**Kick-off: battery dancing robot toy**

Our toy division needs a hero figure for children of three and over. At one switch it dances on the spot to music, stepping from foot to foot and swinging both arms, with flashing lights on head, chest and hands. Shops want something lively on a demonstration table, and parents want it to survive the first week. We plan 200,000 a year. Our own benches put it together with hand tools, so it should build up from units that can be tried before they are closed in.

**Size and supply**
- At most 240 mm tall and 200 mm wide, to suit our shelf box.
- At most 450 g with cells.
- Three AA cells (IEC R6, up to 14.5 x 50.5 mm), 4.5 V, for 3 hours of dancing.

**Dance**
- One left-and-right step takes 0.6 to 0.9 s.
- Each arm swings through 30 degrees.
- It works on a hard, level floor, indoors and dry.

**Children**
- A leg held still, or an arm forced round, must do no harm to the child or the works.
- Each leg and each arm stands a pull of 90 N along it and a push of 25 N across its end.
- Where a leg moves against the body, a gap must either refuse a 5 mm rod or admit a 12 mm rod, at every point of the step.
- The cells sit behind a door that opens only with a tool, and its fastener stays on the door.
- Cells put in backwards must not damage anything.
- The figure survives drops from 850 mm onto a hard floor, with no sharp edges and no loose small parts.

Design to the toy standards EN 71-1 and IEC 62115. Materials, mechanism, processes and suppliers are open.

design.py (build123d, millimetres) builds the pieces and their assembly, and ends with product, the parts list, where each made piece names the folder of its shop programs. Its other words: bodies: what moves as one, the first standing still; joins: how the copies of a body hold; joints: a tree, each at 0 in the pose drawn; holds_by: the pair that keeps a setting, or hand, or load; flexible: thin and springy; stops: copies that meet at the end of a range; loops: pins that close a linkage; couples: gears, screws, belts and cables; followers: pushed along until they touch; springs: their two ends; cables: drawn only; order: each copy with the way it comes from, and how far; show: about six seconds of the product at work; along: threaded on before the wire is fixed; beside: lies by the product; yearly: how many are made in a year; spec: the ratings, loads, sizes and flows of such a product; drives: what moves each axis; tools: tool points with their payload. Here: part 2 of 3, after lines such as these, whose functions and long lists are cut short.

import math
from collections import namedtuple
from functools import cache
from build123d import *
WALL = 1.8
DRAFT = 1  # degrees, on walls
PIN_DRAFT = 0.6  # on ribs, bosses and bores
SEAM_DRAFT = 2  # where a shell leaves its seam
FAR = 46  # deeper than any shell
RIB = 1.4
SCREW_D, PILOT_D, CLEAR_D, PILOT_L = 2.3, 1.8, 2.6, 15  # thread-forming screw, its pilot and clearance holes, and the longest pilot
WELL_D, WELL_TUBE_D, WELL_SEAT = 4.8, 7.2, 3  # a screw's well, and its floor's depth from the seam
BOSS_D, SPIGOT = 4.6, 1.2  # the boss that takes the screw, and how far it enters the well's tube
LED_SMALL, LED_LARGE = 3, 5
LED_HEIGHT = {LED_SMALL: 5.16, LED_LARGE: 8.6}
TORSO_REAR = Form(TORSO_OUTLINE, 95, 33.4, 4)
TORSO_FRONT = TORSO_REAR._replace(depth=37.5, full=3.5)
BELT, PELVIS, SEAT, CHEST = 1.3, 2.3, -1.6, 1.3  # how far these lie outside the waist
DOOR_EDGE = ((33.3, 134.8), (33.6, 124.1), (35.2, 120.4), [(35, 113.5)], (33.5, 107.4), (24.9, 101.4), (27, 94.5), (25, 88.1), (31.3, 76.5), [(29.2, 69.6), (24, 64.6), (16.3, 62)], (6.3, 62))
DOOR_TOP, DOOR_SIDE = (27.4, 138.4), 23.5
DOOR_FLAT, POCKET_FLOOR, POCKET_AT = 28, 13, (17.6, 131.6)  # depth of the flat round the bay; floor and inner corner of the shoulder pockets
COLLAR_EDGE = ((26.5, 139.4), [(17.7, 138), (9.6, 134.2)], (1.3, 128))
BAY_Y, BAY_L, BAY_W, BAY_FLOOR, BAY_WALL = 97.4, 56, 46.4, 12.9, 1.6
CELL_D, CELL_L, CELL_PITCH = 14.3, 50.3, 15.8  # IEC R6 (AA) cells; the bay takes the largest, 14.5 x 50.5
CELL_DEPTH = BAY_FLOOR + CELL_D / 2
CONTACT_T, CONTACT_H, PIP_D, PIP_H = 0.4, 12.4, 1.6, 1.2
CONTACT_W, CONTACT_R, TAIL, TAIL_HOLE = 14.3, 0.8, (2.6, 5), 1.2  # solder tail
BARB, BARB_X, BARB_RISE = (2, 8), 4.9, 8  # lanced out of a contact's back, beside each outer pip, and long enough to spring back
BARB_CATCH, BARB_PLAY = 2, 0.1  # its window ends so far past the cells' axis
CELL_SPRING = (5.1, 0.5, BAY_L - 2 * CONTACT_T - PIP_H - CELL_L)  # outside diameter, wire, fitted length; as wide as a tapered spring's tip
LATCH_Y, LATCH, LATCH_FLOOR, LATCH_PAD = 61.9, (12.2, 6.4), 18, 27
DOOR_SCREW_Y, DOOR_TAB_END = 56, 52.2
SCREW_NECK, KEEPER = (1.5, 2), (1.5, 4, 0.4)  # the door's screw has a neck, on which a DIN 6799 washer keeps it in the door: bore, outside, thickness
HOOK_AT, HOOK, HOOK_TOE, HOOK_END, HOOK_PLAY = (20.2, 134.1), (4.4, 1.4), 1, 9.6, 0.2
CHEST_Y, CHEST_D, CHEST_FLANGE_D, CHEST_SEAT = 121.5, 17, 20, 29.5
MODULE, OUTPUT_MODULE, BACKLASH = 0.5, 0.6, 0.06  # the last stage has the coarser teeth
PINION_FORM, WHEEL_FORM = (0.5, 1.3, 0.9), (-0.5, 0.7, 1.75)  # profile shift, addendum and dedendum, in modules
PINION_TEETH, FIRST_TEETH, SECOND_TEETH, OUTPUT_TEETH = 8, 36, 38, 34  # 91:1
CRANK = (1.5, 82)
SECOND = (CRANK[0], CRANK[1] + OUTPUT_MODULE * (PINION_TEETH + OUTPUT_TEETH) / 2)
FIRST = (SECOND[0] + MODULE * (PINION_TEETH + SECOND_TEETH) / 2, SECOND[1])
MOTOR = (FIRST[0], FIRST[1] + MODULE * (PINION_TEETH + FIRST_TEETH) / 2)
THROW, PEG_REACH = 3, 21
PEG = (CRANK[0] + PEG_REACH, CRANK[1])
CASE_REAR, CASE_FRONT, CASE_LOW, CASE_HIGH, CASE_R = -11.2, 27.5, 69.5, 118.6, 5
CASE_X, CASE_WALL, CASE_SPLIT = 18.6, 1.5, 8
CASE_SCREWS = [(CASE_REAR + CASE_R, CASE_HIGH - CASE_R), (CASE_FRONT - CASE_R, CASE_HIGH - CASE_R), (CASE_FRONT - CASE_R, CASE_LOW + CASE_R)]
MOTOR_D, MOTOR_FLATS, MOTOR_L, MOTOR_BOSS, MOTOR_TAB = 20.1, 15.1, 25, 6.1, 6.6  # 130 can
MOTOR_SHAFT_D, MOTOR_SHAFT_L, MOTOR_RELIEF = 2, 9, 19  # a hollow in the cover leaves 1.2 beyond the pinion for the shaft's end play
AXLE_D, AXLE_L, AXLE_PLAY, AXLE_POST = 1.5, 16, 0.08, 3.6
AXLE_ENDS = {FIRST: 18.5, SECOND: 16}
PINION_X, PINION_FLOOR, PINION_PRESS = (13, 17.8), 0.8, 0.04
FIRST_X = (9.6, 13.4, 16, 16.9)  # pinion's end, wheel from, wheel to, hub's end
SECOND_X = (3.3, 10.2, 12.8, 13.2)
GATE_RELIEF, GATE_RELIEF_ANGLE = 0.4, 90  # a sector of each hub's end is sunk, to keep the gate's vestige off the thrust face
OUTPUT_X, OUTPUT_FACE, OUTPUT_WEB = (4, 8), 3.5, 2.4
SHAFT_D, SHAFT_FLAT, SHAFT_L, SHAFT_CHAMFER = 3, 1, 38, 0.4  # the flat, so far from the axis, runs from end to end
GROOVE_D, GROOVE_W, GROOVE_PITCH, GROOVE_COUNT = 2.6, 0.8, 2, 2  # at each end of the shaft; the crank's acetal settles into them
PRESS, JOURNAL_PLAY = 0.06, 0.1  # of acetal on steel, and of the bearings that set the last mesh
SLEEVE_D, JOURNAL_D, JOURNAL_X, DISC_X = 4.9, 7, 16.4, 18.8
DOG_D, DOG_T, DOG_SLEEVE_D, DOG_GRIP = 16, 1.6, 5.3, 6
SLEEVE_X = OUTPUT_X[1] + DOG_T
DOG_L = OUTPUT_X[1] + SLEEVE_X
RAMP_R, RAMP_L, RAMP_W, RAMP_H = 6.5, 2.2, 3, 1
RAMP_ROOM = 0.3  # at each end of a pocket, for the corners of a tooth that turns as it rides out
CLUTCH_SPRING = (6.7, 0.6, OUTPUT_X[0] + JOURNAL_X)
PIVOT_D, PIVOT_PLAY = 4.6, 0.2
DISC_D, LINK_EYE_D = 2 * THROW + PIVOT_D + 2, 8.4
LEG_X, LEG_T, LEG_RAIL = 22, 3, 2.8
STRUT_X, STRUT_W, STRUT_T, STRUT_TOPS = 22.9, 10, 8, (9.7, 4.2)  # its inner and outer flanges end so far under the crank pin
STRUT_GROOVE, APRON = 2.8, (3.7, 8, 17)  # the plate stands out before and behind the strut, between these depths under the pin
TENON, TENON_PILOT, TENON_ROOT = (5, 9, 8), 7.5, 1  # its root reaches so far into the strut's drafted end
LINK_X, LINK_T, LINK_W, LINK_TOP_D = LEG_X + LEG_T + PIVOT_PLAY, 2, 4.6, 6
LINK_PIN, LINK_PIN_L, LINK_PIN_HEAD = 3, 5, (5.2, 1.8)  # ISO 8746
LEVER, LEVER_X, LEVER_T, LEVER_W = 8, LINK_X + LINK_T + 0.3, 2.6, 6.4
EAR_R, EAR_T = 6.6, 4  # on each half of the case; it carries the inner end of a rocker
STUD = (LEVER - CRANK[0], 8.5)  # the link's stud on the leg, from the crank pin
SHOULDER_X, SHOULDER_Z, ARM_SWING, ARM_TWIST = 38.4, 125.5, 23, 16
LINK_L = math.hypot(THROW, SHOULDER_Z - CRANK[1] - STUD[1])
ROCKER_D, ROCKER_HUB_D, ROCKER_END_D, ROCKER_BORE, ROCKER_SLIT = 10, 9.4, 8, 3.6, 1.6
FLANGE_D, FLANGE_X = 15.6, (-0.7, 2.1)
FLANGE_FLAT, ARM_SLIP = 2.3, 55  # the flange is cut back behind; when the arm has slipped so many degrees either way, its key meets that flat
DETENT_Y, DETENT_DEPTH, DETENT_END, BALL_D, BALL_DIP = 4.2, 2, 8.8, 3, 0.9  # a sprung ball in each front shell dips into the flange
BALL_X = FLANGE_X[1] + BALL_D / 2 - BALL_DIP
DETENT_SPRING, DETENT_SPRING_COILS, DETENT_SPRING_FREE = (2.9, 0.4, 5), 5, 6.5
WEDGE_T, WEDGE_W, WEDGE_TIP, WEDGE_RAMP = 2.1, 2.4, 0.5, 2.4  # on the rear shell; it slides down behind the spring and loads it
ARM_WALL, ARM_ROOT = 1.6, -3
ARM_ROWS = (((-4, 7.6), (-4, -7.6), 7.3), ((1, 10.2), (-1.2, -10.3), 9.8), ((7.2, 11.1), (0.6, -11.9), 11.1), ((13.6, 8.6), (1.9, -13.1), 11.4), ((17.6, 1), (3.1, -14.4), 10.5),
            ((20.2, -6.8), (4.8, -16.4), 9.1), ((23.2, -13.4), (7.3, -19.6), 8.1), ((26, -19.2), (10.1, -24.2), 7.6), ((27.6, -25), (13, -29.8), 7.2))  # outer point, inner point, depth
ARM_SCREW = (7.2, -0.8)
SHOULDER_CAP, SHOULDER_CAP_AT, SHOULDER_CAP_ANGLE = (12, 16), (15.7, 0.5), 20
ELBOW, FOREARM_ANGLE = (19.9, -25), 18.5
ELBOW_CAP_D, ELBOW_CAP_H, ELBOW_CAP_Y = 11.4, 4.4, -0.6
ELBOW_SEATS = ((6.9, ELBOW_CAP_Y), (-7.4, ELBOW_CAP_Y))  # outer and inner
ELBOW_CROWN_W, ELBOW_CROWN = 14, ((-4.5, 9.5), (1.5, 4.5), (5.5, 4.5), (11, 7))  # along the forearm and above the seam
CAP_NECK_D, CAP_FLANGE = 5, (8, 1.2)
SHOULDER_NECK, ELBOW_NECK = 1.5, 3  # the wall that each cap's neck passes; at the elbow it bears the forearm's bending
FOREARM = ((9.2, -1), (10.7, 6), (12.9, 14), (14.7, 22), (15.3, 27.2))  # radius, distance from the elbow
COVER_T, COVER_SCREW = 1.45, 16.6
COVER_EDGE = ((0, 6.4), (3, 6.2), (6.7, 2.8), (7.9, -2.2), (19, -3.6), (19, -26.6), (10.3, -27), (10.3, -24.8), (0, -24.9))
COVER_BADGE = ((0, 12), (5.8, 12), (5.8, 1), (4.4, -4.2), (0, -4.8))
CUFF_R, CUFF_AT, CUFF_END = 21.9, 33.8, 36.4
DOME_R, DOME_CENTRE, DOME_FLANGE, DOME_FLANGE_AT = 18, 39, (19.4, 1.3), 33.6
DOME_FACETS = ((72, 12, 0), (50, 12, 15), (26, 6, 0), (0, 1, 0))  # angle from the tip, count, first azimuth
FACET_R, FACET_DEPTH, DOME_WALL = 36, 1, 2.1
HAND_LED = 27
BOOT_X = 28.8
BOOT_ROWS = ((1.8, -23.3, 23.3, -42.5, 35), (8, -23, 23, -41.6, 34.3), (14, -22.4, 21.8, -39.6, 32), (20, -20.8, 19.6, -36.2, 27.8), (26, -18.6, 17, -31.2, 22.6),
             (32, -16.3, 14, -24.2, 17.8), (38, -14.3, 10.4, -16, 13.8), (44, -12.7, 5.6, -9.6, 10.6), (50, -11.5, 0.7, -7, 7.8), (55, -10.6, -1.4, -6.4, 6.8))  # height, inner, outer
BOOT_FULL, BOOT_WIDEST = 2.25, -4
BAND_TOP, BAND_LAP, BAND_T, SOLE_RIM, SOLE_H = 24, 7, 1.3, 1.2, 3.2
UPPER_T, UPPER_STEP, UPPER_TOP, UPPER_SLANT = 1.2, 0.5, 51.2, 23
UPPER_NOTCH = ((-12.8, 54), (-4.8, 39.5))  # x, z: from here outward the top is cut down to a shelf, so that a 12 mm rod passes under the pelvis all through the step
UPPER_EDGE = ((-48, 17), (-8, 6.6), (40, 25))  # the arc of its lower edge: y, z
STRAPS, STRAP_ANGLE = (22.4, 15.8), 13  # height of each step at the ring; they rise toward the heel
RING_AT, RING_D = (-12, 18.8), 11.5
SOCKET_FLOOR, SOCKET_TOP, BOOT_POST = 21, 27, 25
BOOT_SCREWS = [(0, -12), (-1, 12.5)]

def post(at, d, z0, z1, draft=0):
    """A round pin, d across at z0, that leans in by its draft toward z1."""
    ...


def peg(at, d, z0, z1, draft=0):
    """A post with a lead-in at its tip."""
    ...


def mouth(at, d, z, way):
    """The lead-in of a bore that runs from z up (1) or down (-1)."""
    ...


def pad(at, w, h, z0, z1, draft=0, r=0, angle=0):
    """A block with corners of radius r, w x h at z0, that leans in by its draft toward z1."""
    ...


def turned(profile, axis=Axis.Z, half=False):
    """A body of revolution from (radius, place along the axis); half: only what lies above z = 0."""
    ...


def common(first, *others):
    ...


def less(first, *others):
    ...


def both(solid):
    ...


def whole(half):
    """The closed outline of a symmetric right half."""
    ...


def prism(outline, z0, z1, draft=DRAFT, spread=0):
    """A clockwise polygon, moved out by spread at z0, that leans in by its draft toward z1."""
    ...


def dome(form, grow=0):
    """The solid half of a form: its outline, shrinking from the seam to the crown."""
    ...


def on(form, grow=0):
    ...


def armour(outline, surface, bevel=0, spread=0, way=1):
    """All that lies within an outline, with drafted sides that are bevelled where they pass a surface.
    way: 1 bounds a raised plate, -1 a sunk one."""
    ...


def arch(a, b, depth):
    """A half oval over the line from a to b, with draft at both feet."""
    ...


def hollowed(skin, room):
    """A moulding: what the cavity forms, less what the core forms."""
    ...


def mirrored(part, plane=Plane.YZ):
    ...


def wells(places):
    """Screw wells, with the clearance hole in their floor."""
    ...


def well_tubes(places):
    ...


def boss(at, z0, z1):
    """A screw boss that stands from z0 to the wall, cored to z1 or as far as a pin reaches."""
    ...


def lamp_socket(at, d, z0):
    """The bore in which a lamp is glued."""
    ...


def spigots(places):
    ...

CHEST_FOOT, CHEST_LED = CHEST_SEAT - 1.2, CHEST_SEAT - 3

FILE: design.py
@cache
def chest_lens_skin():
    at = (0, CHEST_Y)
    with BuildPart() as skin:
        add(common(post(at, CHEST_D, CHEST_FOOT, FAR, DRAFT), dome(TORSO_FRONT, CHEST + 1.4)))
        add(post(at, CHEST_FLANGE_D, CHEST_FOOT, CHEST_SEAT))
        add(less(post(at, LED_LARGE + 2.6, CHEST_LED, CHEST_FOOT), lamp_socket(at, LED_LARGE, CHEST_LED)))
    return skin.part


@cache
def chest_lens_room():
    at = (0, CHEST_Y)
    with BuildPart() as room:
        add(post(at, CHEST_D - 2.8, CHEST_FOOT, FAR, DRAFT))
        add(less(post(at, LED_LARGE + 2.6, CHEST_FOOT, FAR, -DRAFT), lamp_socket(at, LED_LARGE, CHEST_LED)), mode=Mode.SUBTRACT)
        add(dome(TORSO_FRONT, CHEST), mode=Mode.INTERSECT)
    return room.part


def make_chest_lens():
    return hollowed(chest_lens_skin(), chest_lens_room())


@cache
def door_skin():
    """The door carries on the back's surface. It is hooked in at a slant and swung shut; then its hollow foot,
    which ends in the screw's tab, stands in its pocket and keeps the hooks under their ledges."""
    notch = [(x, y - 1) for x, y in COLLAR_EDGE[1][::-1]]  # clears the collar as the door swings
    outline = whole(((0, COLLAR_EDGE[2][1] - 1.6), notch, (DOOR_TOP[0] - 1.5, DOOR_TOP[1] - 0.2), *DOOR_EDGE))
    x, y = HOOK_AT
    with BuildPart() as skin:
        add(common(dome(TORSO_REAR), armour(outline, on(TORSO_REAR), spread=-1), pad((0, 95), 100, 110, POCKET_FLOOR + 0.2, FAR)))
        add(both(pad(HOOK_AT, *HOOK, HOOK_END, POCKET_FLOOR + 0.2)))  # two hooks catch under the pockets' floors
        add(both(pad((x, y + HOOK_TOE / 2), HOOK[0], HOOK[1] + HOOK_TOE, HOOK_END, POCKET_FLOOR - WALL - HOOK_PLAY)))
        add(pad((0, LATCH_Y), LATCH[0] - 0.8, LATCH[1] - 0.7, LATCH_FLOOR + 1, LATCH_PAD + WALL))
        add(pad((0, DOOR_TAB_END + 4), LATCH[0] - 0.8, 8, LATCH_PAD, LATCH_PAD + WALL, r=1.5))
        add(pad((0, LATCH_Y), LATCH[0] - 4.4, 2.6, LATCH_FLOOR + 2.4, FAR, -DRAFT), mode=Mode.SUBTRACT)
        add(post((0, DOOR_SCREW_Y), CLEAR_D, LATCH_PAD, FAR), mode=Mode.SUBTRACT)
    return skin.part


@cache
def door_room():
    x, y = HOOK_AT
    steep = pad((0, 130), 120, 62, 0, DOOR_SIDE, 5)  # where the back turns steep, the door ends in a land
    with BuildPart() as room:
        add(dome(TORSO_REAR, SEAT + 0.1))
        add(less(steep, *both(pad((x + 1.6, y + 2.7), 8, 8, POCKET_FLOOR + 0.2, FAR, -DRAFT))))  # only a tongue for each hook wraps over the shoulder
        add(pad((0, 52), 16, 14.2, LATCH_PAD, FAR), mode=Mode.SUBTRACT)  # the screw's tab
        add(pad((0, LATCH_Y), LATCH[0] - 1.2, LATCH[1] - 1.1, LATCH_FLOOR + 1, FAR, -PIN_DRAFT), mode=Mode.SUBTRACT)
        add([pad((0, BAY_Y + y), BAY_W - 2, 1, DOOR_FLAT - 0.5, FAR, -PIN_DRAFT) for y in (-15, 15)], mode=Mode.SUBTRACT)  # ribs keep the cells down
        add(both(pad((x, y + 1.5), HOOK[0], HOOK[1] + 3, HOOK_END, FAR, -PIN_DRAFT)), mode=Mode.SUBTRACT)
        add(pad((0, DOOR_SCREW_Y - 3), KEEPER[1] + 6.4, KEEPER[1] + 0.4, LATCH_PAD - 1, LATCH_PAD + KEEPER[2] + 0.2, r=KEEPER[1], angle=90))  # the screw's washer slides in from the tab's end
    return room.part


def make_door():
    return hollowed(door_skin(), door_room())


def barbs(cells):
    return [(side * (BARB_X + (cells - 1) * CELL_PITCH / 2), BARB_CATCH - BARB_PLAY - BARB[1] / 2) for side in (-1, 1)]


def contact(cells, tail):
    """A plate with two barbs, and a pip for each cell; the pip meets a plus pole or centres a spring."""
    wide, low = CONTACT_W + (cells - 1) * CELL_PITCH, BAY_FLOOR - CELL_DEPTH
    with BuildPart() as plate:
        with BuildSketch():
            with Locations((0, low + CONTACT_H / 2)):
                RectangleRounded(wide, CONTACT_H, CONTACT_R)
            if tail:
                with Locations((0, low - TAIL[1] / 2)):
                    Rectangle(*TAIL)
                with Locations((0, low - TAIL[1] + TAIL[0] / 2)):
                    Circle(TAIL_HOLE / 2, mode=Mode.SUBTRACT)
            with Locations(barbs(cells)):
                Rectangle(*BARB, mode=Mode.SUBTRACT)
        extrude(amount=CONTACT_T)
        with Locations([Pos(x, y - BARB[1] / 2, CONTACT_T / 2) * Rot(-BARB_RISE, 0, 0) * Pos(0, -0.1) for x, y in barbs(cells)]):
            Box(BARB[0], BARB[1] + 0.1, CONTACT_T, align=(Align.CENTER, Align.MIN, Align.CENTER))
        for z, mode in ((CONTACT_T, Mode.ADD), (0, Mode.SUBTRACT)):
            with Locations((0, 0, z)), GridLocations(CELL_PITCH, 1, cells, 1):
                Cone(PIP_D / 2 + PIP_H, PIP_D / 2, PIP_H, align=(Align.CENTER, Align.CENTER, Align.MIN), mode=mode)
    return plate.part


def make_terminal():
    return contact(1, True)


def make_bridge():
    return contact(2, False)


def coil(outside, wire, length):
    """The room that a fitted coil spring takes."""
    with BuildPart() as spring:
        with BuildSketch():
            Circle(outside / 2)
            Circle(outside / 2 - wire, mode=Mode.SUBTRACT)
        extrude(amount=length)
    return spring.part


def make_cell_spring():
    return coil(*CELL_SPRING)


# ================================================================ drive
@cache
def gear_face(teeth, module=MODULE):
    """Involute teeth, the first on +x. Pinions are shifted out and wheels in by as much."""
    shift, addendum, dedendum = PINION_FORM if teeth == PINION_TEETH else WHEEL_FORM
    pitch, pressure = module * teeth / 2, math.radians(20)
    base, root, tip = pitch * math.cos(pressure), pitch - module * dedendum, pitch + module * addendum
    involute = lambda angle: math.tan(angle) - angle
    half = lambda r: (math.pi / 2 + 2 * shift * math.tan(pressure) - BACKLASH / module) / teeth + involute(pressure) - involute(math.acos(min(base / r, 1)))
    start = max(base, root)
    with BuildSketch() as gear:
        with BuildLine():
            for k in range(teeth):
                point = lambda r, side, k=k: (r * math.cos(a := 2 * math.pi * k / teeth + side * half(r)), r * math.sin(a))
                for side in (-1, 1):
                    if root < base:
                        Line(point(root, side), point(base, side))
                    ThreePointArc(point(start, side), point((start + tip) / 2, side), point(tip, side))
                Line(point(tip, -1), point(tip, 1))
                Line(point(root, 1), point(root, -1, k + 1))
        make_face()
    return gear.sketch


def make_pinion():
    """It is pressed on the motor's knurled shaft until the shaft meets its floor."""
    long, bore = PINION_X[1] - PINION_X[0], MOTOR_SHAFT_D - PINION_PRESS
    with BuildPart() as pinion:
        extrude(gear_face(PINION_TEETH), long, dir=(0, 0, 1))
        add([post((0, 0), bore, 0, long - PINION_FLOOR), mouth((0, 0), bore, 0, 1)], mode=Mode.SUBTRACT)
    return pinion.part


def compound_gear(teeth, levels, pinion_module):
    _, low, high, hub = (x - levels[0] for x in levels)
    with BuildPart() as gear:
        extrude(gear_face(PINION_TEETH, pinion_module), low, dir=(0, 0, 1))
        extrude(Pos(0, 0, low) * gear_face(teeth), high - low, dir=(0, 0, 1))
        add(post((0, 0), MODULE * teeth - 4.4, high - 1, high), mode=Mode.SUBTRACT)
        add(post((0, 0), AXLE_POST + 0.6, high - 1, hub))
        with Locations((0, 0, hub)):
            Cylinder(AXLE_POST, 2 * GATE_RELIEF, GATE_RELIEF_ANGLE, rotation=(0, 0, -GATE_RELIEF_ANGLE / 2), align=(Align.MIN, Align.MIN, Align.CENTER), mode=Mode.SUBTRACT)
        add([post((0, 0), AXLE_D + AXLE_PLAY, hub, 0), mouth((0, 0), AXLE_D, 0, 1)], mode=Mode.SUBTRACT)  # a bearing: no draft
    return gear.part


def make_first_gear():
    return compound_gear(FIRST_TEETH, FIRST_X, MODULE)


def make_second_gear():
    return compound_gear(SECOND_TEETH, SECOND_X, OUTPUT_MODULE)


def ramps(play=0, room=0):
    """The clutch's four teeth, with flanks at 45 degrees; with play at the flanks and room at the ends, their pockets."""
    half, high = RAMP_W / 2 + play, RAMP_H + play / 2
    flank = Face(Wire.make_polygon([(-RAMP_L / 2 - room, y, z) for y, z in ((-half, 0), (half, 0), (half - high, high), (high - half, high))]))
    with BuildPart() as teeth:
        with PolarLocations(RAMP_R, 4):
            add(Solid.extrude(flank, (RAMP_L + 2 * room, 0, 0)))
    return teeth.part


def make_output_gear():
    """It is free on the dog's sleeve: under overload it rides off the dog's teeth, against the spring."""
    high, bore = OUTPUT_X[1] - OUTPUT_X[0], DOG_SLEEVE_D + JOURNAL_PLAY
    with BuildPart() as gear:
        extrude(gear_face(OUTPUT_TEETH, OUTPUT_MODULE), OUTPUT_FACE, dir=(0, 0, 1))
        add(post((0, 0), OUTPUT_MODULE * OUTPUT_TEETH - 4.8, OUTPUT_WEB, high), mode=Mode.SUBTRACT)
        add(post((0, 0), DOG_SLEEVE_D + 3.8, OUTPUT_WEB, high))
        add(ramps(0.04, RAMP_ROOM), mode=Mode.SUBTRACT)
        add([post((0, 0), bore, 0, high, PIN_DRAFT), mouth((0, 0), bore, 0, 1)], mode=Mode.SUBTRACT)  # drafted like the sleeve
    return gear.part


def shaft_face(grow=0):
    """The crank shaft's section, with its flat toward +y."""
    with BuildSketch() as face:
        Circle((SHAFT_D + grow) / 2)
        split(bisect_by=Plane.XZ.offset(-SHAFT_FLAT - grow / 2))
    return face.sketch


def make_clutch_dog():
    """It is pressed along the shaft until its sleeve meets the left crank; the right crank then meets its disc."""
    with BuildPart() as dog:
        add(post((0, 0), DOG_D, 0, -DOG_T))
        add(post((0, 0), DOG_SLEEVE_D, 0, DOG_L, PIN_DRAFT))
        add(ramps())
        extrude(Rot(0, 0, 180) * shaft_face(-PRESS), DOG_GRIP, both=True, mode=Mode.SUBTRACT)
        add([post((0, 0), SHAFT_D + 0.1, DOG_GRIP, DOG_L, -PIN_DRAFT), post((0, 0), SHAFT_D + 0.1, DOG_GRIP, DOG_GRIP - 0.7, 45)], mode=Mode.SUBTRACT)  # clear of the shaft, with a lead-in
    return dog.part


def make_clutch_spring():
    return coil(*CLUTCH_SPRING)


def make_crank_shaft():
    with BuildPart() as shaft:
        extrude(shaft_face(), SHAFT_L / 2, dir=(0, 0, 1))
        r, end = SHAFT_D / 2, SHAFT_L / 2
        add(turned([(r - SHAFT_CHAMFER, end), (r + 1, end), (r + 1, end - SHAFT_CHAMFER - 1)]), mode=Mode.SUBTRACT)
        for k in range(1, GROOVE_COUNT + 1):
            z = end - k * GROOVE_PITCH
            add(turned([(GROOVE_D / 2, z), (r + 1, z), (r + 1, z + GROOVE_W), (GROOVE_D / 2, z + GROOVE_W)]), mode=Mode.SUBTRACT)
        mirror(about=Plane.XY)
    return shaft.part


def make_crank():
    """Sleeve, journal, disc and pin; z is the level from the middle of the shaft, which ends on the bore's floor.
    The pin stands square to the bore's flat, so two cranks go on one way only: half a turn apart."""
    with BuildPart() as crank:
        add(post((0, 0), SLEEVE_D, JOURNAL_X, SLEEVE_X, PIN_DRAFT))
        add(peg((0, 0), JOURNAL_D, DISC_X, JOURNAL_X))
        add(post((0, 0), DISC_D, DISC_X, LEG_X - 0.1, DRAFT))
        add(peg((THROW, 0), PIVOT_D, LEG_X - 0.1, LINK_X - 0.1, PIN_DRAFT))
        add(post((THROW, 0), PILOT_D, LINK_X - 5.6, LINK_X), mode=Mode.SUBTRACT)
        extrude(shaft_face(-PRESS), SHAFT_L / 2, dir=(0, 0, 1), mode=Mode.SUBTRACT)  # pressed over the shaft's grooves
        add(post((0, 0), SHAFT_D + 0.3, SLEEVE_X, SLEEVE_X + 0.5, 45), mode=Mode.SUBTRACT)  # lead-in
    return crank.part


def case_tub(deep, wall=0):
    with BuildPart() as tub:
        with BuildSketch() as outline:
            with Locations((CASE_REAR + wall, CASE_LOW + wall)):
                Rectangle(CASE_FRONT - CASE_REAR - 2 * wall, CASE_HIGH - CASE_LOW - 2 * wall, align=Align.MIN)
            corners = outline.vertices().sort_by_distance(CRANK)
            fillet(min(corners, key=lambda v: v.X + v.Y), 12 - wall)
            fillet([v for v in outline.vertices() if v.Y > CASE_HIGH - wall - 0.1 or v.X > CASE_FRONT - wall - 0.1], CASE_R - wall)
        extrude(amount=deep - wall, taper=PIN_DRAFT)
    return tub.part


ROCKER = (0, SHOULDER_Z)


def under_ear(deep):
    """The room between the case's joint and an ear."""
    return pad((0, CASE_HIGH + EAR_R + 1), 2 * EAR_R + 2.4, 2 * EAR_R + 8, 0, deep - EAR_T, SEAM_DRAFT)


def case_outside(deep):
    """A half of the case with the crank's bearing, the leg's guide peg and the rocker's ear; z runs outward from the joint."""
    shoulder, end = deep + LEG_X - 0.1 - CASE_X, deep + LINK_X - 0.1 - CASE_X
    journal, rocker_end = JOURNAL_D + JOURNAL_PLAY, ROCKER_END_D + PIVOT_PLAY
    with BuildPart() as half:
        add(case_tub(deep))
        add(post(PEG, PIVOT_D + 2.2, deep, shoulder, DRAFT))
        add(pad((PEG[0], PEG[1] + 7), RIB, 12, deep, shoulder - 0.5, PIN_DRAFT))  # a gusset takes the peg's load
        add(peg(PEG, PIVOT_D, shoulder, end, PIN_DRAFT))
        add(post(PEG, PILOT_D, end, deep - CASE_WALL, PIN_DRAFT), mode=Mode.SUBTRACT)
        add([post(CRANK, journal, deep - CASE_X + JOURNAL_X, deep), mouth(CRANK, journal, deep, -1)], mode=Mode.SUBTRACT)
        with BuildSketch(Plane.XY.offset(deep - EAR_T)):
            with Locations(ROCKER):
                Circle(EAR_R)
                Rectangle(2 * EAR_R, SHOULDER_Z - CASE_HIGH + 1, align=(Align.CENTER, Align.MAX))
        extrude(amount=EAR_T, taper=SEAM_DRAFT)
        add(common(under_ear(deep), pad((0, CASE_HIGH - 0.45), 30, 1, 0, deep, -PIN_DRAFT)))  # under the ear the wall leans the other way
        add([post(ROCKER, rocker_end, deep - EAR_T, deep, -PIN_DRAFT), mouth(ROCKER, rocker_end, deep, -1)], mode=Mode.SUBTRACT)
    return half.part


def motor_pocket(z0, z1):
    return common(post(MOTOR, MOTOR_D + 0.1, z1, z0, -PIN_DRAFT), pad(MOTOR, 30, MOTOR_FLATS + 0.1, z1, z0, -PIN_DRAFT))


CASE_DEEP, COVER_DEEP = CASE_X + CASE_SPLIT, CASE_X - CASE_SPLIT
AXLE_SEAT = CASE_SPLIT - SECOND_X[0] + 0.15  # depth of the second gear's post


def axle_foot(at):
    return CASE_SPLIT - AXLE_ENDS[at] + AXLE_L + 0.1


def axle_hole(at):
    """The gears' pins slip into blind holes in case and cover, which shut them in."""
    return post(at, AXLE_D + 0.04, axle_foot(at), -2)


@cache
def gear_case_skin():
    with BuildPart() as skin:
        add(case_outside(CASE_DEEP))
        add(post(MOTOR, MOTOR_BOSS + 0.1, CASE_DEEP - CASE_WALL, CASE_DEEP), mode=Mode.SUBTRACT)
        add([post((MOTOR[0] + side * MOTOR_TAB, MOTOR[1]), 3.2, CASE_DEEP - CASE_WALL, CASE_DEEP) for side in (-1, 1)], mode=Mode.SUBTRACT)
        add(post(FIRST, 2.2, axle_foot(FIRST) + 1.2, CASE_DEEP, -PIN_DRAFT), mode=Mode.SUBTRACT)  # posts are cored from outside
        add([post(at, 2.6, 8, CASE_DEEP, -PIN_DRAFT) for at in CASE_SCREWS], mode=Mode.SUBTRACT)
        add(spigots(CASE_SCREWS))
        add(less(post(FIRST, BOSS_D, 0, CASE_SPLIT - FIRST_X[0] + 0.1, PIN_DRAFT), axle_hole(FIRST)))
    return skin.part


@cache
def gear_case_room():
    floor = CASE_DEEP - CASE_WALL
    with BuildPart() as room:
        add(case_tub(CASE_DEEP, CASE_WALL))
        add(post(CRANK, JOURNAL_D + 3, CASE_SPLIT + JOURNAL_X, floor), mode=Mode.SUBTRACT)
        add([post(FIRST, BOSS_D, 0, floor, -PIN_DRAFT), pad((FIRST[0], FIRST[1] + 1.5), BOSS_D - 0.4, 2, 0, floor, -PIN_DRAFT)], mode=Mode.SUBTRACT)  # tied to the motor's bed
        add(post(SECOND, AXLE_POST, AXLE_SEAT, floor, -PIN_DRAFT), mode=Mode.SUBTRACT)
        add(pad(((CASE_REAR + FIRST[0]) / 2, SECOND[1]), FIRST[0] - CASE_REAR, 1.2, AXLE_SEAT + 0.5, floor, -PIN_DRAFT), mode=Mode.SUBTRACT)  # a rib braces both posts
        add([post(at, WELL_TUBE_D + 0.4, 0, floor, -PIN_DRAFT) for at in CASE_SCREWS], mode=Mode.SUBTRACT)
        add(pad(MOTOR, 60, RIB, 0, floor, -PIN_DRAFT), mode=Mode.SUBTRACT)  # ribs cradle the motor
        add(pad((MOTOR[0], MOTOR[1] - MOTOR_FLATS / 2 - 0.6), 11, 2, 0, floor, -PIN_DRAFT), mode=Mode.SUBTRACT)
        add([pad((MOTOR[0] + x, CASE_HIGH - 4), RIB, 8, 0, floor, -PIN_DRAFT) for x in (-4.5, 3)], mode=Mode.SUBTRACT)
        add(motor_pocket(0, floor))
        add([common(axle_hole(at), post(at, BOSS_D, 0, floor)) for at in (FIRST, SECOND)])
        add(mouth(SECOND, AXLE_D, AXLE_SEAT, 1))
        add([post(at, PILOT_D, 0, 6.8, PIN_DRAFT) for at in CASE_SCREWS])
    return room.part


def make_gear_case():
    return mirrored(hollowed(gear_case_skin(), gear_case_room()), Plane.XY)


@cache
def gear_cover_skin():
    with BuildPart() as skin:
        add(case_outside(COVER_DEEP))
        add(post(FIRST, BOSS_D, COVER_DEEP, COVER_DEEP + CASE_WALL, SEAM_DRAFT))  # caps over the first gear's pin and the motor's pinion
        add(post(MOTOR, MOTOR_BOSS + 3, COVER_DEEP, MOTOR_RELIEF - CASE_SPLIT + CASE_WALL, SEAM_DRAFT))
        add(wells(CASE_SCREWS), mode=Mode.SUBTRACT)
    return skin.part


@cache
def gear_cover_room():
    floor, post_end = COVER_DEEP - CASE_WALL, SECOND_X[3] + 0.15 - CASE_SPLIT
    first_wheel = post(FIRST, MODULE * (FIRST_TEETH + 2 * WHEEL_FORM[1]) + 0.5, floor, 0, -PIN_DRAFT)
    with BuildPart() as room:
        add(case_tub(COVER_DEEP, CASE_WALL))
        add(post(CRANK, JOURNAL_D + 3, JOURNAL_X - CASE_SPLIT, floor), mode=Mode.SUBTRACT)
        add(post(SECOND, AXLE_POST, post_end, floor, -PIN_DRAFT), mode=Mode.SUBTRACT)
        # A collar bears on the motor's front and reaches two thirds round its boss, which sets the pinion's mesh.
        add(less(post(MOTOR, MOTOR_BOSS + 3, 0.05, floor, -PIN_DRAFT), first_wheel), mode=Mode.SUBTRACT)
        add([post(MOTOR, MOTOR_BOSS + 0.1, 0, MOTOR_RELIEF - CASE_SPLIT, PIN_DRAFT), mouth(MOTOR, MOTOR_BOSS + 0.1, 0.05, 1)])
        add([less(post(at, WELL_TUBE_D + 0.4, 0, floor, -PIN_DRAFT), post(at, BOSS_D + 0.2, 0, SPIGOT)) for at in CASE_SCREWS], mode=Mode.SUBTRACT)
        add([post(at, AXLE_D + 0.06, 0, end + 0.1 - CASE_SPLIT) for at, end in AXLE_ENDS.items()])
        add([mouth(FIRST, AXLE_D, floor, 1), mouth(SECOND, AXLE_D, post_end, 1)])
    return room.part


def make_gear_cover():
    return hollowed(gear_cover_skin(), gear_cover_room())


STRUT_L, TENON_Z = CRANK[1] - SOCKET_FLOOR, LEG_T - TENON[0] / 2

def make_leg_right():
    """About the crank pin, x forward: an eye, a slot for the peg, the link's stud, an apron that fills the slot
    in the hip's roof, and an H-shaped strut whose tenon stands in the boot."""
    hole, half, (reach, apron_top, apron_end) = PIVOT_D + PIVOT_PLAY, STRUT_W / 2, APRON
    thick, wide, long = TENON
    foot = STRUT_L - long
    with BuildPart() as leg:
        with BuildSketch():
            with Locations(((PEG_REACH + THROW - 1) / 2, 0)):
                SlotCenterToCenter(PEG_REACH + THROW - 1, hole + 2 * LEG_RAIL)
            with Locations(STUD):
                Circle(4)
            Polygon((-half, -foot), (half, -foot), (half, -apron_end - reach), (half + reach, -apron_end), (15, -4), (15, 4), (STUD[0] + 3, STUD[1] + 2), (STUD[0] - 3, STUD[1] + 2),
                    (-half + 0.5, 2), (-half - reach, -apron_top), (-half - reach, -apron_end + 2), (-half, -apron_end - reach), align=None)
            Circle(hole / 2, mode=Mode.SUBTRACT)
            with Locations((PEG_REACH, 0)):
                SlotCenterToCenter(2 * THROW + 0.4, hole, mode=Mode.SUBTRACT)
        extrude(amount=LEG_T)
        for side, web, top in zip((-1, 1), (0, LEG_T), STRUT_TOPS):
            face = STRUT_X + side * STRUT_T / 2 - LEG_X
            add(pad((0, -(foot + top) / 2), STRUT_W, foot - top, web, face, PIN_DRAFT))
            add(pad((0, -(foot + top) / 2 + 2), STRUT_GROOVE, foot - top, web, face, -DRAFT), mode=Mode.SUBTRACT)
        add(pad((0, (long + TENON_ROOT) / 2 - STRUT_L), wide, long + TENON_ROOT, LEG_T - thick, LEG_T))
        add(peg(STUD, PIVOT_D, LEG_T, LEG_T + LINK_T + 0.4))
        add(post(STUD, PILOT_D, 0, 10), mode=Mode.SUBTRACT)
        with Locations(Plane((0, -STRUT_L, TENON_Z), z_dir=(0, -1, 0))):
            Hole(PILOT_D / 2, TENON_PILOT)
    return leg.part


def make_leg_left():
    return mirrored(make_leg_right(), Plane.XY)


def make_arm_link():
    with BuildPart() as link:
        with BuildSketch():
            with Locations((LINK_L / 2, 0)):
                Rectangle(LINK_L, LINK_W)
            Circle(LINK_EYE_D / 2)
            Circle((PIVOT_D + PIVOT_PLAY) / 2, mode=Mode.SUBTRACT)
            with Locations((LINK_L, 0)):
                Circle(LINK_TOP_D / 2)
                Circle((LINK_PIN + PIVOT_PLAY) / 2, mode=Mode.SUBTRACT)
        extrude(amount=LINK_T)
    return link.part


ROCKER_FACE = Plane(Pos(0, 0, SHOULDER_X) * Rot(0, ARM_TWIST, 0))  # the arm slips about its z, and its x points ahead
ROCKER_END = CASE_X - EAR_T - 0.3


def wire_way():
    """The rocker's bore, and the slit along its back through which a lamp's finished leads are laid in."""
    top = SHOULDER_X + 5
    return post((0, 0), ROCKER_BORE, ROCKER_END, top, PIN_DRAFT) + pad((-4, 0), 8, ROCKER_SLIT, ROCKER_END, top, PIN_DRAFT)


def wire_mouth():
    """It eases the leads' bend into the arm."""
    return post((0, 0), ROCKER_BORE + 3, SHOULDER_X + 4.4, SHOULDER_X + 0.6, 26)


def make_rocker_right():
    """A hollow shaft with a lever, and a flange whose tilt turns the arm in; z is the level from the middle of the torso."""
    inner, outer = FLANGE_X
    dimple_d = BALL_D * math.sqrt(2) - 2 * (BALL_X - outer)
    with BuildPart() as rocker:
        add(post((0, 0), ROCKER_D, LEVER_X + LEVER_T, SHOULDER_X + 3))
        split(bisect_by=ROCKER_FACE.offset(inner), keep=Keep.BOTTOM)
        with BuildSketch(ROCKER_FACE.offset(inner)):
            Circle(FLANGE_D / 2)
            split(bisect_by=Plane.YZ.offset(-FLANGE_FLAT))
            Circle(ROCKER_D / 2 + 0.1)
        extrude(amount=outer - inner)
        add(ROCKER_FACE * post((DETENT_DEPTH, DETENT_Y), dimple_d + 0.04, outer, outer - BALL_DIP - 0.2, 45), mode=Mode.SUBTRACT)
        add(post((0, 0), ROCKER_HUB_D, LEVER_X + LEVER_T, CASE_X + PIVOT_PLAY, PIN_DRAFT))
        add(peg((0, 0), ROCKER_END_D, CASE_X + PIVOT_PLAY, ROCKER_END))
        with BuildSketch(Plane.XY.offset(LEVER_X).rotated((0, 0, -ARM_SWING))):
            with Locations((LEVER / 2, 0)):
                SlotCenterToCenter(LEVER, LEVER_W)
            with Locations((LEVER, 0)):
                Circle((LINK_PIN - PRESS) / 2, mode=Mode.SUBTRACT)
        extrude(amount=LEVER_T)
        add([wire_way(), wire_mouth()], mode=Mode.SUBTRACT)
    return rocker.part


def make_detent_spring():
    return coil(*DETENT_SPRING)


def make_rocker_left():
    return mirrored(make_rocker_right(), Plane.XY)


# ================================================================ arms
FOREARM_AT = Pos(*ELBOW) * Rot(0, 0, FOREARM_ANGLE)  # the forearm runs down its -y
SHOULDER_SEAT = Pos(*SHOULDER_CAP_AT) * Rot(0, 0, SHOULDER_CAP_ANGLE)  # the cap faces its +x


def upper_arm(wall=0):
    rows = [(Vector(a), Vector(b), (Vector(b) - Vector(a)).normalized() * wall, deep - wall) for a, b, deep in ARM_ROWS]
    return Solid.make_loft([arch(a + inward, b - inward, deep) for a, b, inward, deep in rows])


def forearm_body(grow, before=(), after=()):
    """A half bell about the forearm's axis; before and after carry its profile on at each end."""
    bell = [(r + grow, -s) for r, s in FOREARM]
    head, tail = ([(r, -s) for r, s in points] for points in (before, after))
    with BuildPart() as body:
        with BuildSketch():
            with BuildLine():
                Polyline(bell[-1], *tail, (0, tail[-1][1]), (0, head[0][1]), *head, bell[0])
                Spline(*bell)
            make_face()
        revolve(axis=Axis.Y.reverse(), revolution_arc=180)
    return body.part


def cap_seat(seat, neck_l):
    """The notch in the seam for a cap's neck, from the seat's floor inward along -x."""
    r = CAP_NECK_D / 2 + 0.05
    return [seat, turned([(0, 1), (r, 1), (r, -neck_l - 1), (0, -neck_l - 1)], Axis.X, half=True)]


def cap_recess(w, h):
    """The dish in which a cap's head lies: half an oval, w across the seam and h along it."""
    with BuildPart() as dish:
        with BuildSketch(Plane.YZ.offset(-1)):
            Ellipse(h / 2 + 0.15, w / 2 + 0.15)
        extrude(amount=9)
        add(pad((3.5, 0), 7.1, 30, 0, 12, PIN_DRAFT), mode=Mode.INTERSECT)
    return dish.part


def cap_places():
    """Each cap's seat, the size of its head and the length of its neck."""
    return [(SHOULDER_SEAT, SHOULDER_CAP, SHOULDER_NECK), *((FOREARM_AT * Pos(*at) * Rot(0, 0, 180 * (at[0] < 0)), (ELBOW_CAP_D, ELBOW_CAP_D), ELBOW_NECK) for at in ELBOW_SEATS)]


CHANNEL_W, CHANNEL_X = BALL_D + 0.2, FLANGE_X[1] + 0.1  # the trough in the front shell in which ball and spring are laid, slack


def detent_channel():
    """The trough, a core under it, and the pocket that takes the rear shell's wedge."""
    r, long = CHANNEL_W / 2, DETENT_END + WEDGE_T + 0.1 - CHANNEL_X
    middle = (CHANNEL_X + long / 2, DETENT_Y)
    return [pad(middle, long, CHANNEL_W, DETENT_DEPTH, 0), Solid.make_cylinder(r, long, Plane((CHANNEL_X, DETENT_Y, DETENT_DEPTH), z_dir=(1, 0, 0))),
            pad((DETENT_END + WEDGE_T / 2, DETENT_Y), WEDGE_T + 0.2, CHANNEL_W, 0, DETENT_DEPTH + r + WEDGE_RAMP + 0.2, PIN_DRAFT),
            pad((DETENT_END - 2, DETENT_Y), 4, 1.4, 0, 7.6, PIN_DRAFT)]


def detent_lid():
    """A tongue on the rear shell shuts the trough, and the wedge at its end is the spring's seat."""
    lid, seat = DETENT_DEPTH - CHANNEL_W / 2, DETENT_DEPTH + CHANNEL_W / 2
    start, end = CHANNEL_X + 0.1, DETENT_END + WEDGE_T
    outline = [(start, 0), (start, lid), (DETENT_END, lid), (DETENT_END, seat), (end - WEDGE_TIP, seat + WEDGE_RAMP), (end - 0.1, seat + WEDGE_RAMP), (end, 0)]
    sides = pad((DETENT_END, DETENT_Y), 20, WEDGE_W, 0, -8, PIN_DRAFT)
    return common(Solid.extrude(Face(Wire.make_polygon([(x, 0, -z) for x, z in outline])), (0, 2 * DETENT_Y, 0)), sides)


def arm_key():
    """The key in the rear shell's socket; its flanks lie as the flange's flat does at each end of the slip."""
    slip = math.radians(ARM_SLIP)
    flank = [((z * math.cos(slip) - FLANGE_FLAT) / math.sin(slip), z) for z in (ROCKER_D / 2 + 0.3, FLANGE_D / 2 + 1)]
    corners = [(FLANGE_X[0] - 1, y, z) for y, z in (*flank, *((-y, z) for y, z in reversed(flank)))]
    return Solid.extrude(Face(Wire.make_polygon(corners)), (FLANGE_X[1] - FLANGE_X[0] + 2, 0, 0))


def elbow_crown():
    """A thicker crown carries the wall round the step from forearm to upper arm, and runs out both ways."""
    with BuildPart() as crown:
        with BuildSketch(Plane.YZ):
            Polygon(*ELBOW_CROWN, (ELBOW_CROWN[-1][0], 14), (ELBOW_CROWN[0][0], 14), align=None)
        extrude(amount=ELBOW_CROWN_W / 2, both=True)
    return crown.part


@cache
def arm_skin(rear):
    """Shoulder, upper arm, the forearm's core and the cuff, in one half shell."""
    with BuildPart() as skin:
        add(upper_arm())
        add(pad((ARM_ROOT - 5, 0), 10, 30, 0, 14, -DRAFT), mode=Mode.SUBTRACT)
        add(FOREARM_AT * forearm_body(0, [(7, -2.6)], [(CUFF_R, CUFF_AT), (CUFF_R, CUFF_END - 0.9), (CUFF_R - 1.2, CUFF_END - 0.2), (DOME_R - 1, CUFF_END + 0.3)]))
        add(FOREARM_AT * post((0, -COVER_SCREW), (WELL_TUBE_D if rear else BOSS_D) + 0.2, 0, 20, -PIN_DRAFT), mode=Mode.SUBTRACT)  # the cover's post passes here
        if rear:
            add(wells([ARM_SCREW]), mode=Mode.SUBTRACT)
            add(detent_lid())
        else:
            add(spigots([ARM_SCREW]))
    return skin.part


@cache
def arm_room(rear):
    flange_r, flange_t = DOME_FLANGE
    groove = [(flange_r + 0.15, DOME_FLANGE_AT - 0.05), (flange_r + 0.15, DOME_FLANGE_AT + flange_t + 0.05), (DOME_R + 0.15, DOME_FLANGE_AT + flange_t + 0.1), (DOME_R + 0.15, CUFF_END + 2)]
    lamp = [(0, 3), (2.4, 3), (2.4, 0.05), (3, 0.05), (3, -1.05), (LED_LARGE / 2 + 0.05, -1.05), (LED_LARGE / 2 + 0.05, -4), (0, -4)]
    r, neck, inner, outer = FLANGE_D / 2 + 0.15, ROCKER_D / 2, FLANGE_X[0] - 0.1, FLANGE_X[1] + 0.1
    socket = [(0, ARM_ROOT - 0.1), (neck + 1.3, ARM_ROOT - 0.1), (neck + 0.65, inner - 0.03), (r, inner), (r, outer), (0, outer + 0.08)]
    with BuildPart() as room:
        add(upper_arm(ARM_WALL))
        add(FOREARM_AT * forearm_body(-ARM_WALL, [(5.4, -2.6)], [(14, 28.4), *groove]))
        add(pad((-1.1, 0), 10, 38, 0, 14, -DRAFT), mode=Mode.SUBTRACT)  # the root that closes round the rocker's flange
        add(pad((ARM_SCREW[0] - 2.8, ARM_SCREW[1] + 1.2), 3, 5.8, 0, 14, -PIN_DRAFT), mode=Mode.SUBTRACT)  # ties the screw's boss to the root
        add([place * pad((3.1 - neck_l, (ELBOW_CAP_D - h) / 2), 6, h + 1.6, 0, 14, -PIN_DRAFT) for place, (_, h), neck_l in cap_places()], mode=Mode.SUBTRACT)
        add(FOREARM_AT * elbow_crown(), mode=Mode.SUBTRACT)
        add(FOREARM_AT * pad((0, -HAND_LED - 0.5), 9, 3.2, 0, 18, -PIN_DRAFT), mode=Mode.SUBTRACT)
        if rear:
            add([*well_tubes([ARM_SCREW]), pad(((DETENT_END + WEDGE_T) / 2 + 1, DETENT_Y - 0.5), DETENT_END + WEDGE_T - 2, WEDGE_W + 1, 0, 14, -PIN_DRAFT)], mode=Mode.SUBTRACT)  # a rib carries the detent's lid
            add(post(ARM_SCREW, BOSS_D + 0.2, 0, SPIGOT))
        else:
            add([boss(ARM_SCREW, 0, 8), pad((7.8, DETENT_Y - 0.4), 8.2, CHANNEL_W + 3.2, 0, 14, -PIN_DRAFT), pad((12.4, DETENT_Y + 1.3), 2.2, 3, 0, 14, -PIN_DRAFT)], mode=Mode.SUBTRACT)  # the trough's walls
            add(detent_channel())
        add(less(turned(socket, Axis.X, half=True), *[arm_key()] * rear))
        add([pad((2.6, -0.7), 2.4, 4, 0, 1.6, PIN_DRAFT), pad((3.9, -5.4), 2.2, 9, 0, 1.5, PIN_DRAFT, angle=22)])  # way for the lamp's wires
        for place, size, neck_l in cap_places():
            add([place * s for s in cap_seat(cap_recess(*size), neck_l)])
        add(FOREARM_AT * Pos(0, -HAND_LED) * turned(lamp, Axis.Y, half=True))
        add(FOREARM_AT * pad((flange_r, -DOME_FLANGE_AT - flange_t / 2), 2.2, flange_t + 0.1, 0, 1.3))  # keys the dome
    return room.part


def make_arm_rear_right():
    return hollowed(arm_skin(True), arm_room(True))


def make_arm_rear_left():
    return mirrored(make_arm_rear_right())


def make_arm_front_left():
    return hollowed(arm_skin(False), arm_room(False))


def make_arm_front_right():
    return mirrored(make_arm_front_left())


def cover_bell(grow):
    return forearm_body(grow, [(FOREARM[0][0] + grow - 1, -9)], [(FOREARM[-1][0] + grow + 0.3, 30)])


@cache
def cover_skin(rear):
    at = (0, -COVER_SCREW)
    with BuildPart() as skin:
        add(cover_bell(COVER_T))
        add(less(prism(whole(COVER_BADGE), 0, 20, -DRAFT, 0.3), prism(whole(COVER_BADGE), 0, 20, spread=-0.3), cover_bell(COVER_T - 0.45)), mode=Mode.SUBTRACT)  # a groove outlines the elbow plate
        add(prism(whole(COVER_EDGE), 0, 20), mode=Mode.INTERSECT)
        if rear:
            add(wells([at]), mode=Mode.SUBTRACT)
        else:
            add(spigots([at]))
    return skin.part


@cache
def cover_room(rear):
    at = (0, -COVER_SCREW)
    with BuildPart() as room:
        add(cover_bell(0.05))
        add(Pos(0, ELBOW_CAP_Y) * turned([(0, -20), (ELBOW_CAP_D / 2 + 0.15, -20), (ELBOW_CAP_D / 2 + 0.15, 20), (0, 20)], Axis.X, half=True))  # notches for the elbow caps
        add(well_tubes([at]) if rear else boss(at, 0, 11.5), mode=Mode.SUBTRACT)
    return room.part


def make_cover_rear():
    return hollowed(cover_skin(True), cover_room(True))


def make_cover_front():
    return hollowed(cover_skin(False), cover_room(False))


def cap_stem(neck_l):
    """A neck and a flange, which the arm's halves trap."""
    flange_d, flange_t = CAP_FLANGE
    return [post((0, 0), CAP_NECK_D, 0, -neck_l), post((0, 0), flange_d, -neck_l, -neck_l - flange_t)]


def cap_core(neck_l):
    return post((0, 0), 2.6, -neck_l - CAP_FLANGE[1], 0.8, DRAFT)


def make_elbow_cap():
    r = ELBOW_CAP_D / 2
    with BuildPart() as cap:
        add(turned([(0, 0), (r, 0), (r - 0.1, 2.2), (r - 1, ELBOW_CAP_H), (r - 2.3, ELBOW_CAP_H), (r - 2.7, ELBOW_CAP_H - 1.4), (0, ELBOW_CAP_H - 1.2)]))
        fillet(cap.edges().group_by(Axis.Z)[-1].sort_by(SortBy.LENGTH)[-1], 0.7)
        add(cap_stem(ELBOW_NECK))
        add(cap_core(ELBOW_NECK), mode=Mode.SUBTRACT)
    return cap.part


def make_shoulder_cap():
    w, h = SHOULDER_CAP
    with BuildPart() as cap:
        with BuildSketch():
            Ellipse(h / 2, w / 2)
        extrude(amount=4)
        with Locations(Location((0, 0, 3.2 - 22), (90, 0, 0)) * Rot(0, 0, -90)):
            Sphere(22, mode=Mode.INTERSECT)
        add(less(post((4, 0), 5.8, 1, 3.8, 8), post((4, 0), 2.6, 3.8, 3, 4)))  # button
        add(cap_stem(SHOULDER_NECK))
        add(cap_core(SHOULDER_NECK), mode=Mode.SUBTRACT)
    return cap.part


def make_hand_dome():
    flange_r, flange_t = DOME_FLANGE
    centre, inner = DOME_CENTRE - DOME_FLANGE_AT, DOME_R - DOME_WALL
    facet = Solid.make_sphere(FACET_R, Plane((0, 0, FACET_R), z_dir=(1, 0, 0), x_dir=(0, 0, 1)))
    with BuildPart() as lens:
        with BuildSketch(Plane.XZ):
            with BuildLine():
                Polyline((0, centre + DOME_R), (0, 0), (DOME_R + 0.07, 0), (DOME_R, centre))
                RadiusArc((DOME_R, centre), (0, centre + DOME_R), -DOME_R)
            make_face()
        revolve(axis=Axis.Z)
        with Locations([Pos(0, 0, centre) * Rot(0, 0, first + 360 * k / count) * Rot(0, down, 0) * Pos(0, 0, DOME_R - FACET_DEPTH) for down, count, first in DOME_FACETS for k in range(count)]):
            add(facet, mode=Mode.SUBTRACT)
        add(post((0, 0), 2 * flange_r, 0, flange_t))  # flange and key
        add(pad((flange_r, 0), 2, 2.4, 0, flange_t))
        with BuildSketch(Plane.XZ):
            with BuildLine():
                Polyline((0, centre + inner), (0, 0), (inner + 0.1, 0), (inner, centre))
                RadiusArc((inner, centre), (0, centre + inner), -inner)
            make_face()
        revolve(axis=Axis.Z, mode=Mode.SUBTRACT)
    return lens.part


# ================================================================ boots
STRUT_AT, TENON_AT = (STRUT_X - BOOT_X, 0), (LEG_X + TENON_Z - BOOT_X, 0)


def boot_section(z, inner, outer, heel, toe):
    power = lambda v: math.copysign(abs(v) ** (2 / BOOT_FULL), v)
    widest = BOOT_WIDEST * (toe - heel) / (BOOT_ROWS[0][4] - BOOT_ROWS[0][3])
    turns = [math.pi * (k + 0.5) / 8 + math.pi / 2 for k in range(16)]
    points = [((inner + outer) / 2 + (outer - inner) / 2 * power(math.cos(t)), widest + (toe - widest if math.sin(t) > 0 else widest - heel) * power(math.sin(t)), z) for t in turns]
    return Wire([Edge.make_spline(points, periodic=True, parameters=list(range(17)))])


@cache
def boot(grow):
    """The last on which band and upper are shaped, grown square to its surface."""
    sections = []
    for k, (z, *sides) in enumerate(BOOT_ROWS):
        a, b = BOOT_ROWS[max(k - 1, 0)], BOOT_ROWS[min(k + 1, len(BOOT_ROWS) - 1)]
        sections.append(boot_section(z, *(v + (-1) ** i * grow * math.hypot(1, (b[i] - a[i]) / (b[0] - a[0])) for i, v in enumerate(sides, 1))))
    return Solid.make_loft(sections)


def across_boot(points):
    """A prism right through the boot, from an outline in y and z."""
    return Solid.extrude(Face(Wire.make_polygon([(-80, y, z) for y, z in points])), (160, 0, 0))


def above_boot(wall=0):
    """What lies over the upper's top, which slants like the pelvis above it, falls to the rear under the bay, and drops to a shelf on the outer side."""
    top, beyond = Pos(*STRUT_AT, UPPER_TOP - wall), pad((0, 0), 40, 50, 0, 20)
    (x0, z0), (x1, z1) = UPPER_NOTCH
    notch = [(x - 0.6 * wall, -40, z - wall) for x, z in ((x0, z0), (x1, z1), (40, z1), (40, 60), (x0, 60))]  # moved square to both its faces
    return [top * Rot(0, -UPPER_SLANT, 0) * beyond, top * Pos(0, -STRUT_W / 2) * Rot(UPPER_SLANT, 0, 0) * beyond, Solid.extrude(Face(Wire.make_polygon(notch)), (0, 80, 0))]


def under_upper(lift=0):
    """What lies under the upper's lower edge, which rises to heel and toe."""
    heel, middle, toe = ((y, z + lift) for y, z in UPPER_EDGE)
    with BuildPart() as under:
        with BuildSketch(Plane.YZ):
            with BuildLine():
                ThreePointArc(heel, middle, toe)
                Polyline(heel, (-80, heel[1]), (-80, 0), (80, 0), (80, toe[1]), toe)
            make_face()
        extrude(amount=80, both=True)
    return under.part


def ankle_prism(d, side):
    return Solid.make_cylinder(d / 2, 70, Plane((side * 8, *RING_AT), z_dir=(side, 0, 0)))


def strap(grow, high):
    """A band that steps out round the heel, with a bevelled upper edge."""
    edge = boot(grow).intersect(Plane(Pos(0, RING_AT[0], high) * Rot(-STRAP_ANGLE, 0, 0))).faces()[0]
    bevel = [scale(edge, 1 - 0.06 * up, about=edge.center(), mode=Mode.PRIVATE).face().outer_wire().translate((0, 0, up)) for up in (-24, 2)]
    return common(boot(grow), Solid.make_loft(bevel, ruled=True), across_boot([(-50, 0), (-50, 40), (RING_AT[0] - 3, 40), (RING_AT[0] + 2, 0)]))


@cache
def boot_upper_skin():
    with BuildPart() as skin:
        add(boot(UPPER_T))
        for k, high in enumerate(STRAPS, 1):
            add(strap(UPPER_T + k * UPPER_STEP, high))
        for side in (-1, 1):
            add(common(boot(UPPER_T + 2.8 * UPPER_STEP), ankle_prism(RING_D, side)))
            add(less(ankle_prism(RING_D - 4, side), boot(UPPER_T + 0.5 * UPPER_STEP)), mode=Mode.SUBTRACT)
        add(above_boot(), mode=Mode.SUBTRACT)
    return skin.part


@cache
def boot_upper_room():
    with BuildPart() as room:
        add(less(boot(0.04), *above_boot(UPPER_T + 0.4)))
        add([boss(at, BOOT_POST, BOOT_POST + 11.5) for at in BOOT_SCREWS], mode=Mode.SUBTRACT)
        add(pad(STRUT_AT, STRUT_T + 0.5, STRUT_W + 0.5, UPPER_NOTCH[1][1] - 2, UPPER_TOP + 6, PIN_DRAFT))
        add(under_upper())
    return room.part


def make_boot_upper_right():
    return hollowed(boot_upper_skin(), boot_upper_room())


def make_boot_upper_left():
    return mirrored(make_boot_upper_right())


@cache
def boot_band_skin():
    """Its upper edge follows the lower edge of the upper, which laps over it."""
    return common(boot(0), pad((0, 0), 60, 100, 0, BAND_TOP), under_upper(BAND_LAP))


@cache
def boot_band_room():
    return common(boot(-BAND_T), pad((0, 0), 60, 100, 0, BAND_TOP + 1))


def make_boot_band_right():
    return hollowed(boot_band_skin(), boot_band_room())


def make_boot_band_left():
    return mirrored(make_boot_band_right())


SOLE_T = BOOT_ROWS[0][0]


def make_sole_right():
    outline = lambda grow, z: Face(boot_section(z, *(v + (-1) ** i * grow for i, v in enumerate(BOOT_ROWS[0][1:], 1))))
    with BuildPart() as sole:
        extrude(outline(SOLE_RIM, 0), SOLE_H, dir=(0, 0, 1))
        fillet(sole.edges().group_by(Axis.Z)[0], 1)
        fillet(sole.edges().group_by(Axis.Z)[-1], 0.6)
        extrude(outline(0.08, SOLE_T), SOLE_H, dir=(0, 0, 1), mode=Mode.SUBTRACT)
        for at in BOOT_SCREWS:  # posts for the upper's screws
            add(post(at, WELL_TUBE_D + 0.2, BOOT_POST, SOLE_T, -PIN_DRAFT))
            add([post(at, WELL_D, BOOT_POST - WALL, 0, -PIN_DRAFT), post(at, CLEAR_D, BOOT_POST - WALL, BOOT_POST)], mode=Mode.SUBTRACT)
        add(pad(TENON_AT, TENON[0] + 3, TENON[1] + 3, SOCKET_TOP, SOLE_T, -PIN_DRAFT, 1))  # the strut's socket
        add(pad(TENON_AT, TENON[0] + 0.1, TENON[1] + 0.1, SOCKET_FLOOR, SOCKET_TOP, -PIN_DRAFT), mode=Mode.SUBTRACT)
        add(pad(TENON_AT, TENON[0] + 0.8, TENON[1] + 0.8, SOCKET_TOP, SOCKET_TOP - 0.5, 45), mode=Mode.SUBTRACT)  # lead-in
        add([pad(TENON_AT, TENON[0], TENON[1], SOCKET_FLOOR - WALL, 0, -PIN_DRAFT, 1), post(TENON_AT, CLEAR_D, SOCKET_FLOOR - WALL, SOCKET_FLOOR)], mode=Mode.SUBTRACT)
    return sole.part


def make_sole_left():
    return mirrored(make_sole_right())


# ================================================================ bought parts
SCREW_HEAD, SCREW_TIP = 4.4, 1.84
SPEAKER_D, SPEAKER_H = 28, 5
SLIDE_BODY, SLIDE_LEVER, SLIDE_PINS, SLIDE_HOLE = (12.7, 6.9, 8), (4, 3, 4), (-4.7, 0, 4.7), 1.6
LOW = (Align.CENTER, Align.CENTER, Align.MIN)


def make_screw(length, washer=0):
    r = SCREW_HEAD / 2
    with BuildPart() as screw:
        tip = [(0.8, -length), (SCREW_D / 2, 0.35 - length)] if washer else [(0.25, -length), (SCREW_D / 2, SCREW_TIP - length)]  # washer heads are blunt
        shank = [(0, -length), *tip, (SCREW_D / 2, 0)]
        seat = [(washer / 2, 0), (washer / 2, 0.5), (r, 0.5)] if washer else [(r, 0)]
        add(turned([*shank, *seat, (r, 1.1), (1.45, 1.9), (0, 1.9)]))
        for angle in (0, 90):  # cross recess
            add(pad((0, 0), 2.4, 0.6, 1.9, 0.7, 8, angle=angle), mode=Mode.SUBTRACT)
    return screw.part


def make_door_screw():
    neck_d, neck_l = SCREW_NECK
    with BuildPart() as screw:
        add(make_screw(8))
        add(turned([(neck_d / 2, 0), (SCREW_D, 0), (SCREW_D, -neck_l), (neck_d / 2, -neck_l)]), mode=Mode.SUBTRACT)
    return screw.part


def make_link_pin():
    head_d, head_h = LINK_PIN_HEAD
    with BuildPart() as pin:
        with BuildSketch(Plane.XZ):
            with BuildLine():
                TangentArc((0, head_h), (head_d / 2, 0), tangent=(1, 0))
                Polyline((head_d / 2, 0), (LINK_PIN / 2, 0), (LINK_PIN / 2, 0.9 - LINK_PIN_L), (LINK_PIN / 2 - 0.35, -LINK_PIN_L), (0, -LINK_PIN_L), (0, head_h))
            make_face()
        revolve(axis=Axis.Z)
    return pin.part


def make_axle():
    with BuildPart() as axle:
        Cylinder(AXLE_D / 2, AXLE_L, align=LOW)
        chamfer(axle.edges().filter_by(GeomType.CIRCLE), 0.15)
    return axle.part


def make_keeper():
    bore, outside, thick = KEEPER
    with BuildPart() as washer:
        Cylinder(outside / 2, thick, align=LOW)
        Hole(bore / 2)
        add(pad((outside / 2, 0), outside, 0.85 * bore, 0, thick), mode=Mode.SUBTRACT)
    return washer.part


def make_ball():
    with BuildPart() as ball:
        Sphere(BALL_D / 2)
    return ball.part


def make_cell():
    r, body = CELL_D / 2, CELL_L - 1.2
    with BuildPart() as cell:
        add(turned([(0, 0), (r - 0.4, 0), (r, 0.5), (r, body - 0.5), (r - 0.4, body), (2.55, body), (2.55, CELL_L), (0, CELL_L)]))
    return cell.part


def make_led(d):
    with BuildPart() as led:
        Cylinder(d / 2, LED_HEIGHT[d], align=LOW)
        fillet(led.edges().group_by(Axis.Z)[-1], d / 2 - 0.05)
        Cylinder(d / 2 + 0.4, 1, align=LOW)
        with Locations((-1.25, 0, -4), (1.25, 0, -4)):
            Box(0.5, 0.5, 4, align=LOW)
    return led.part
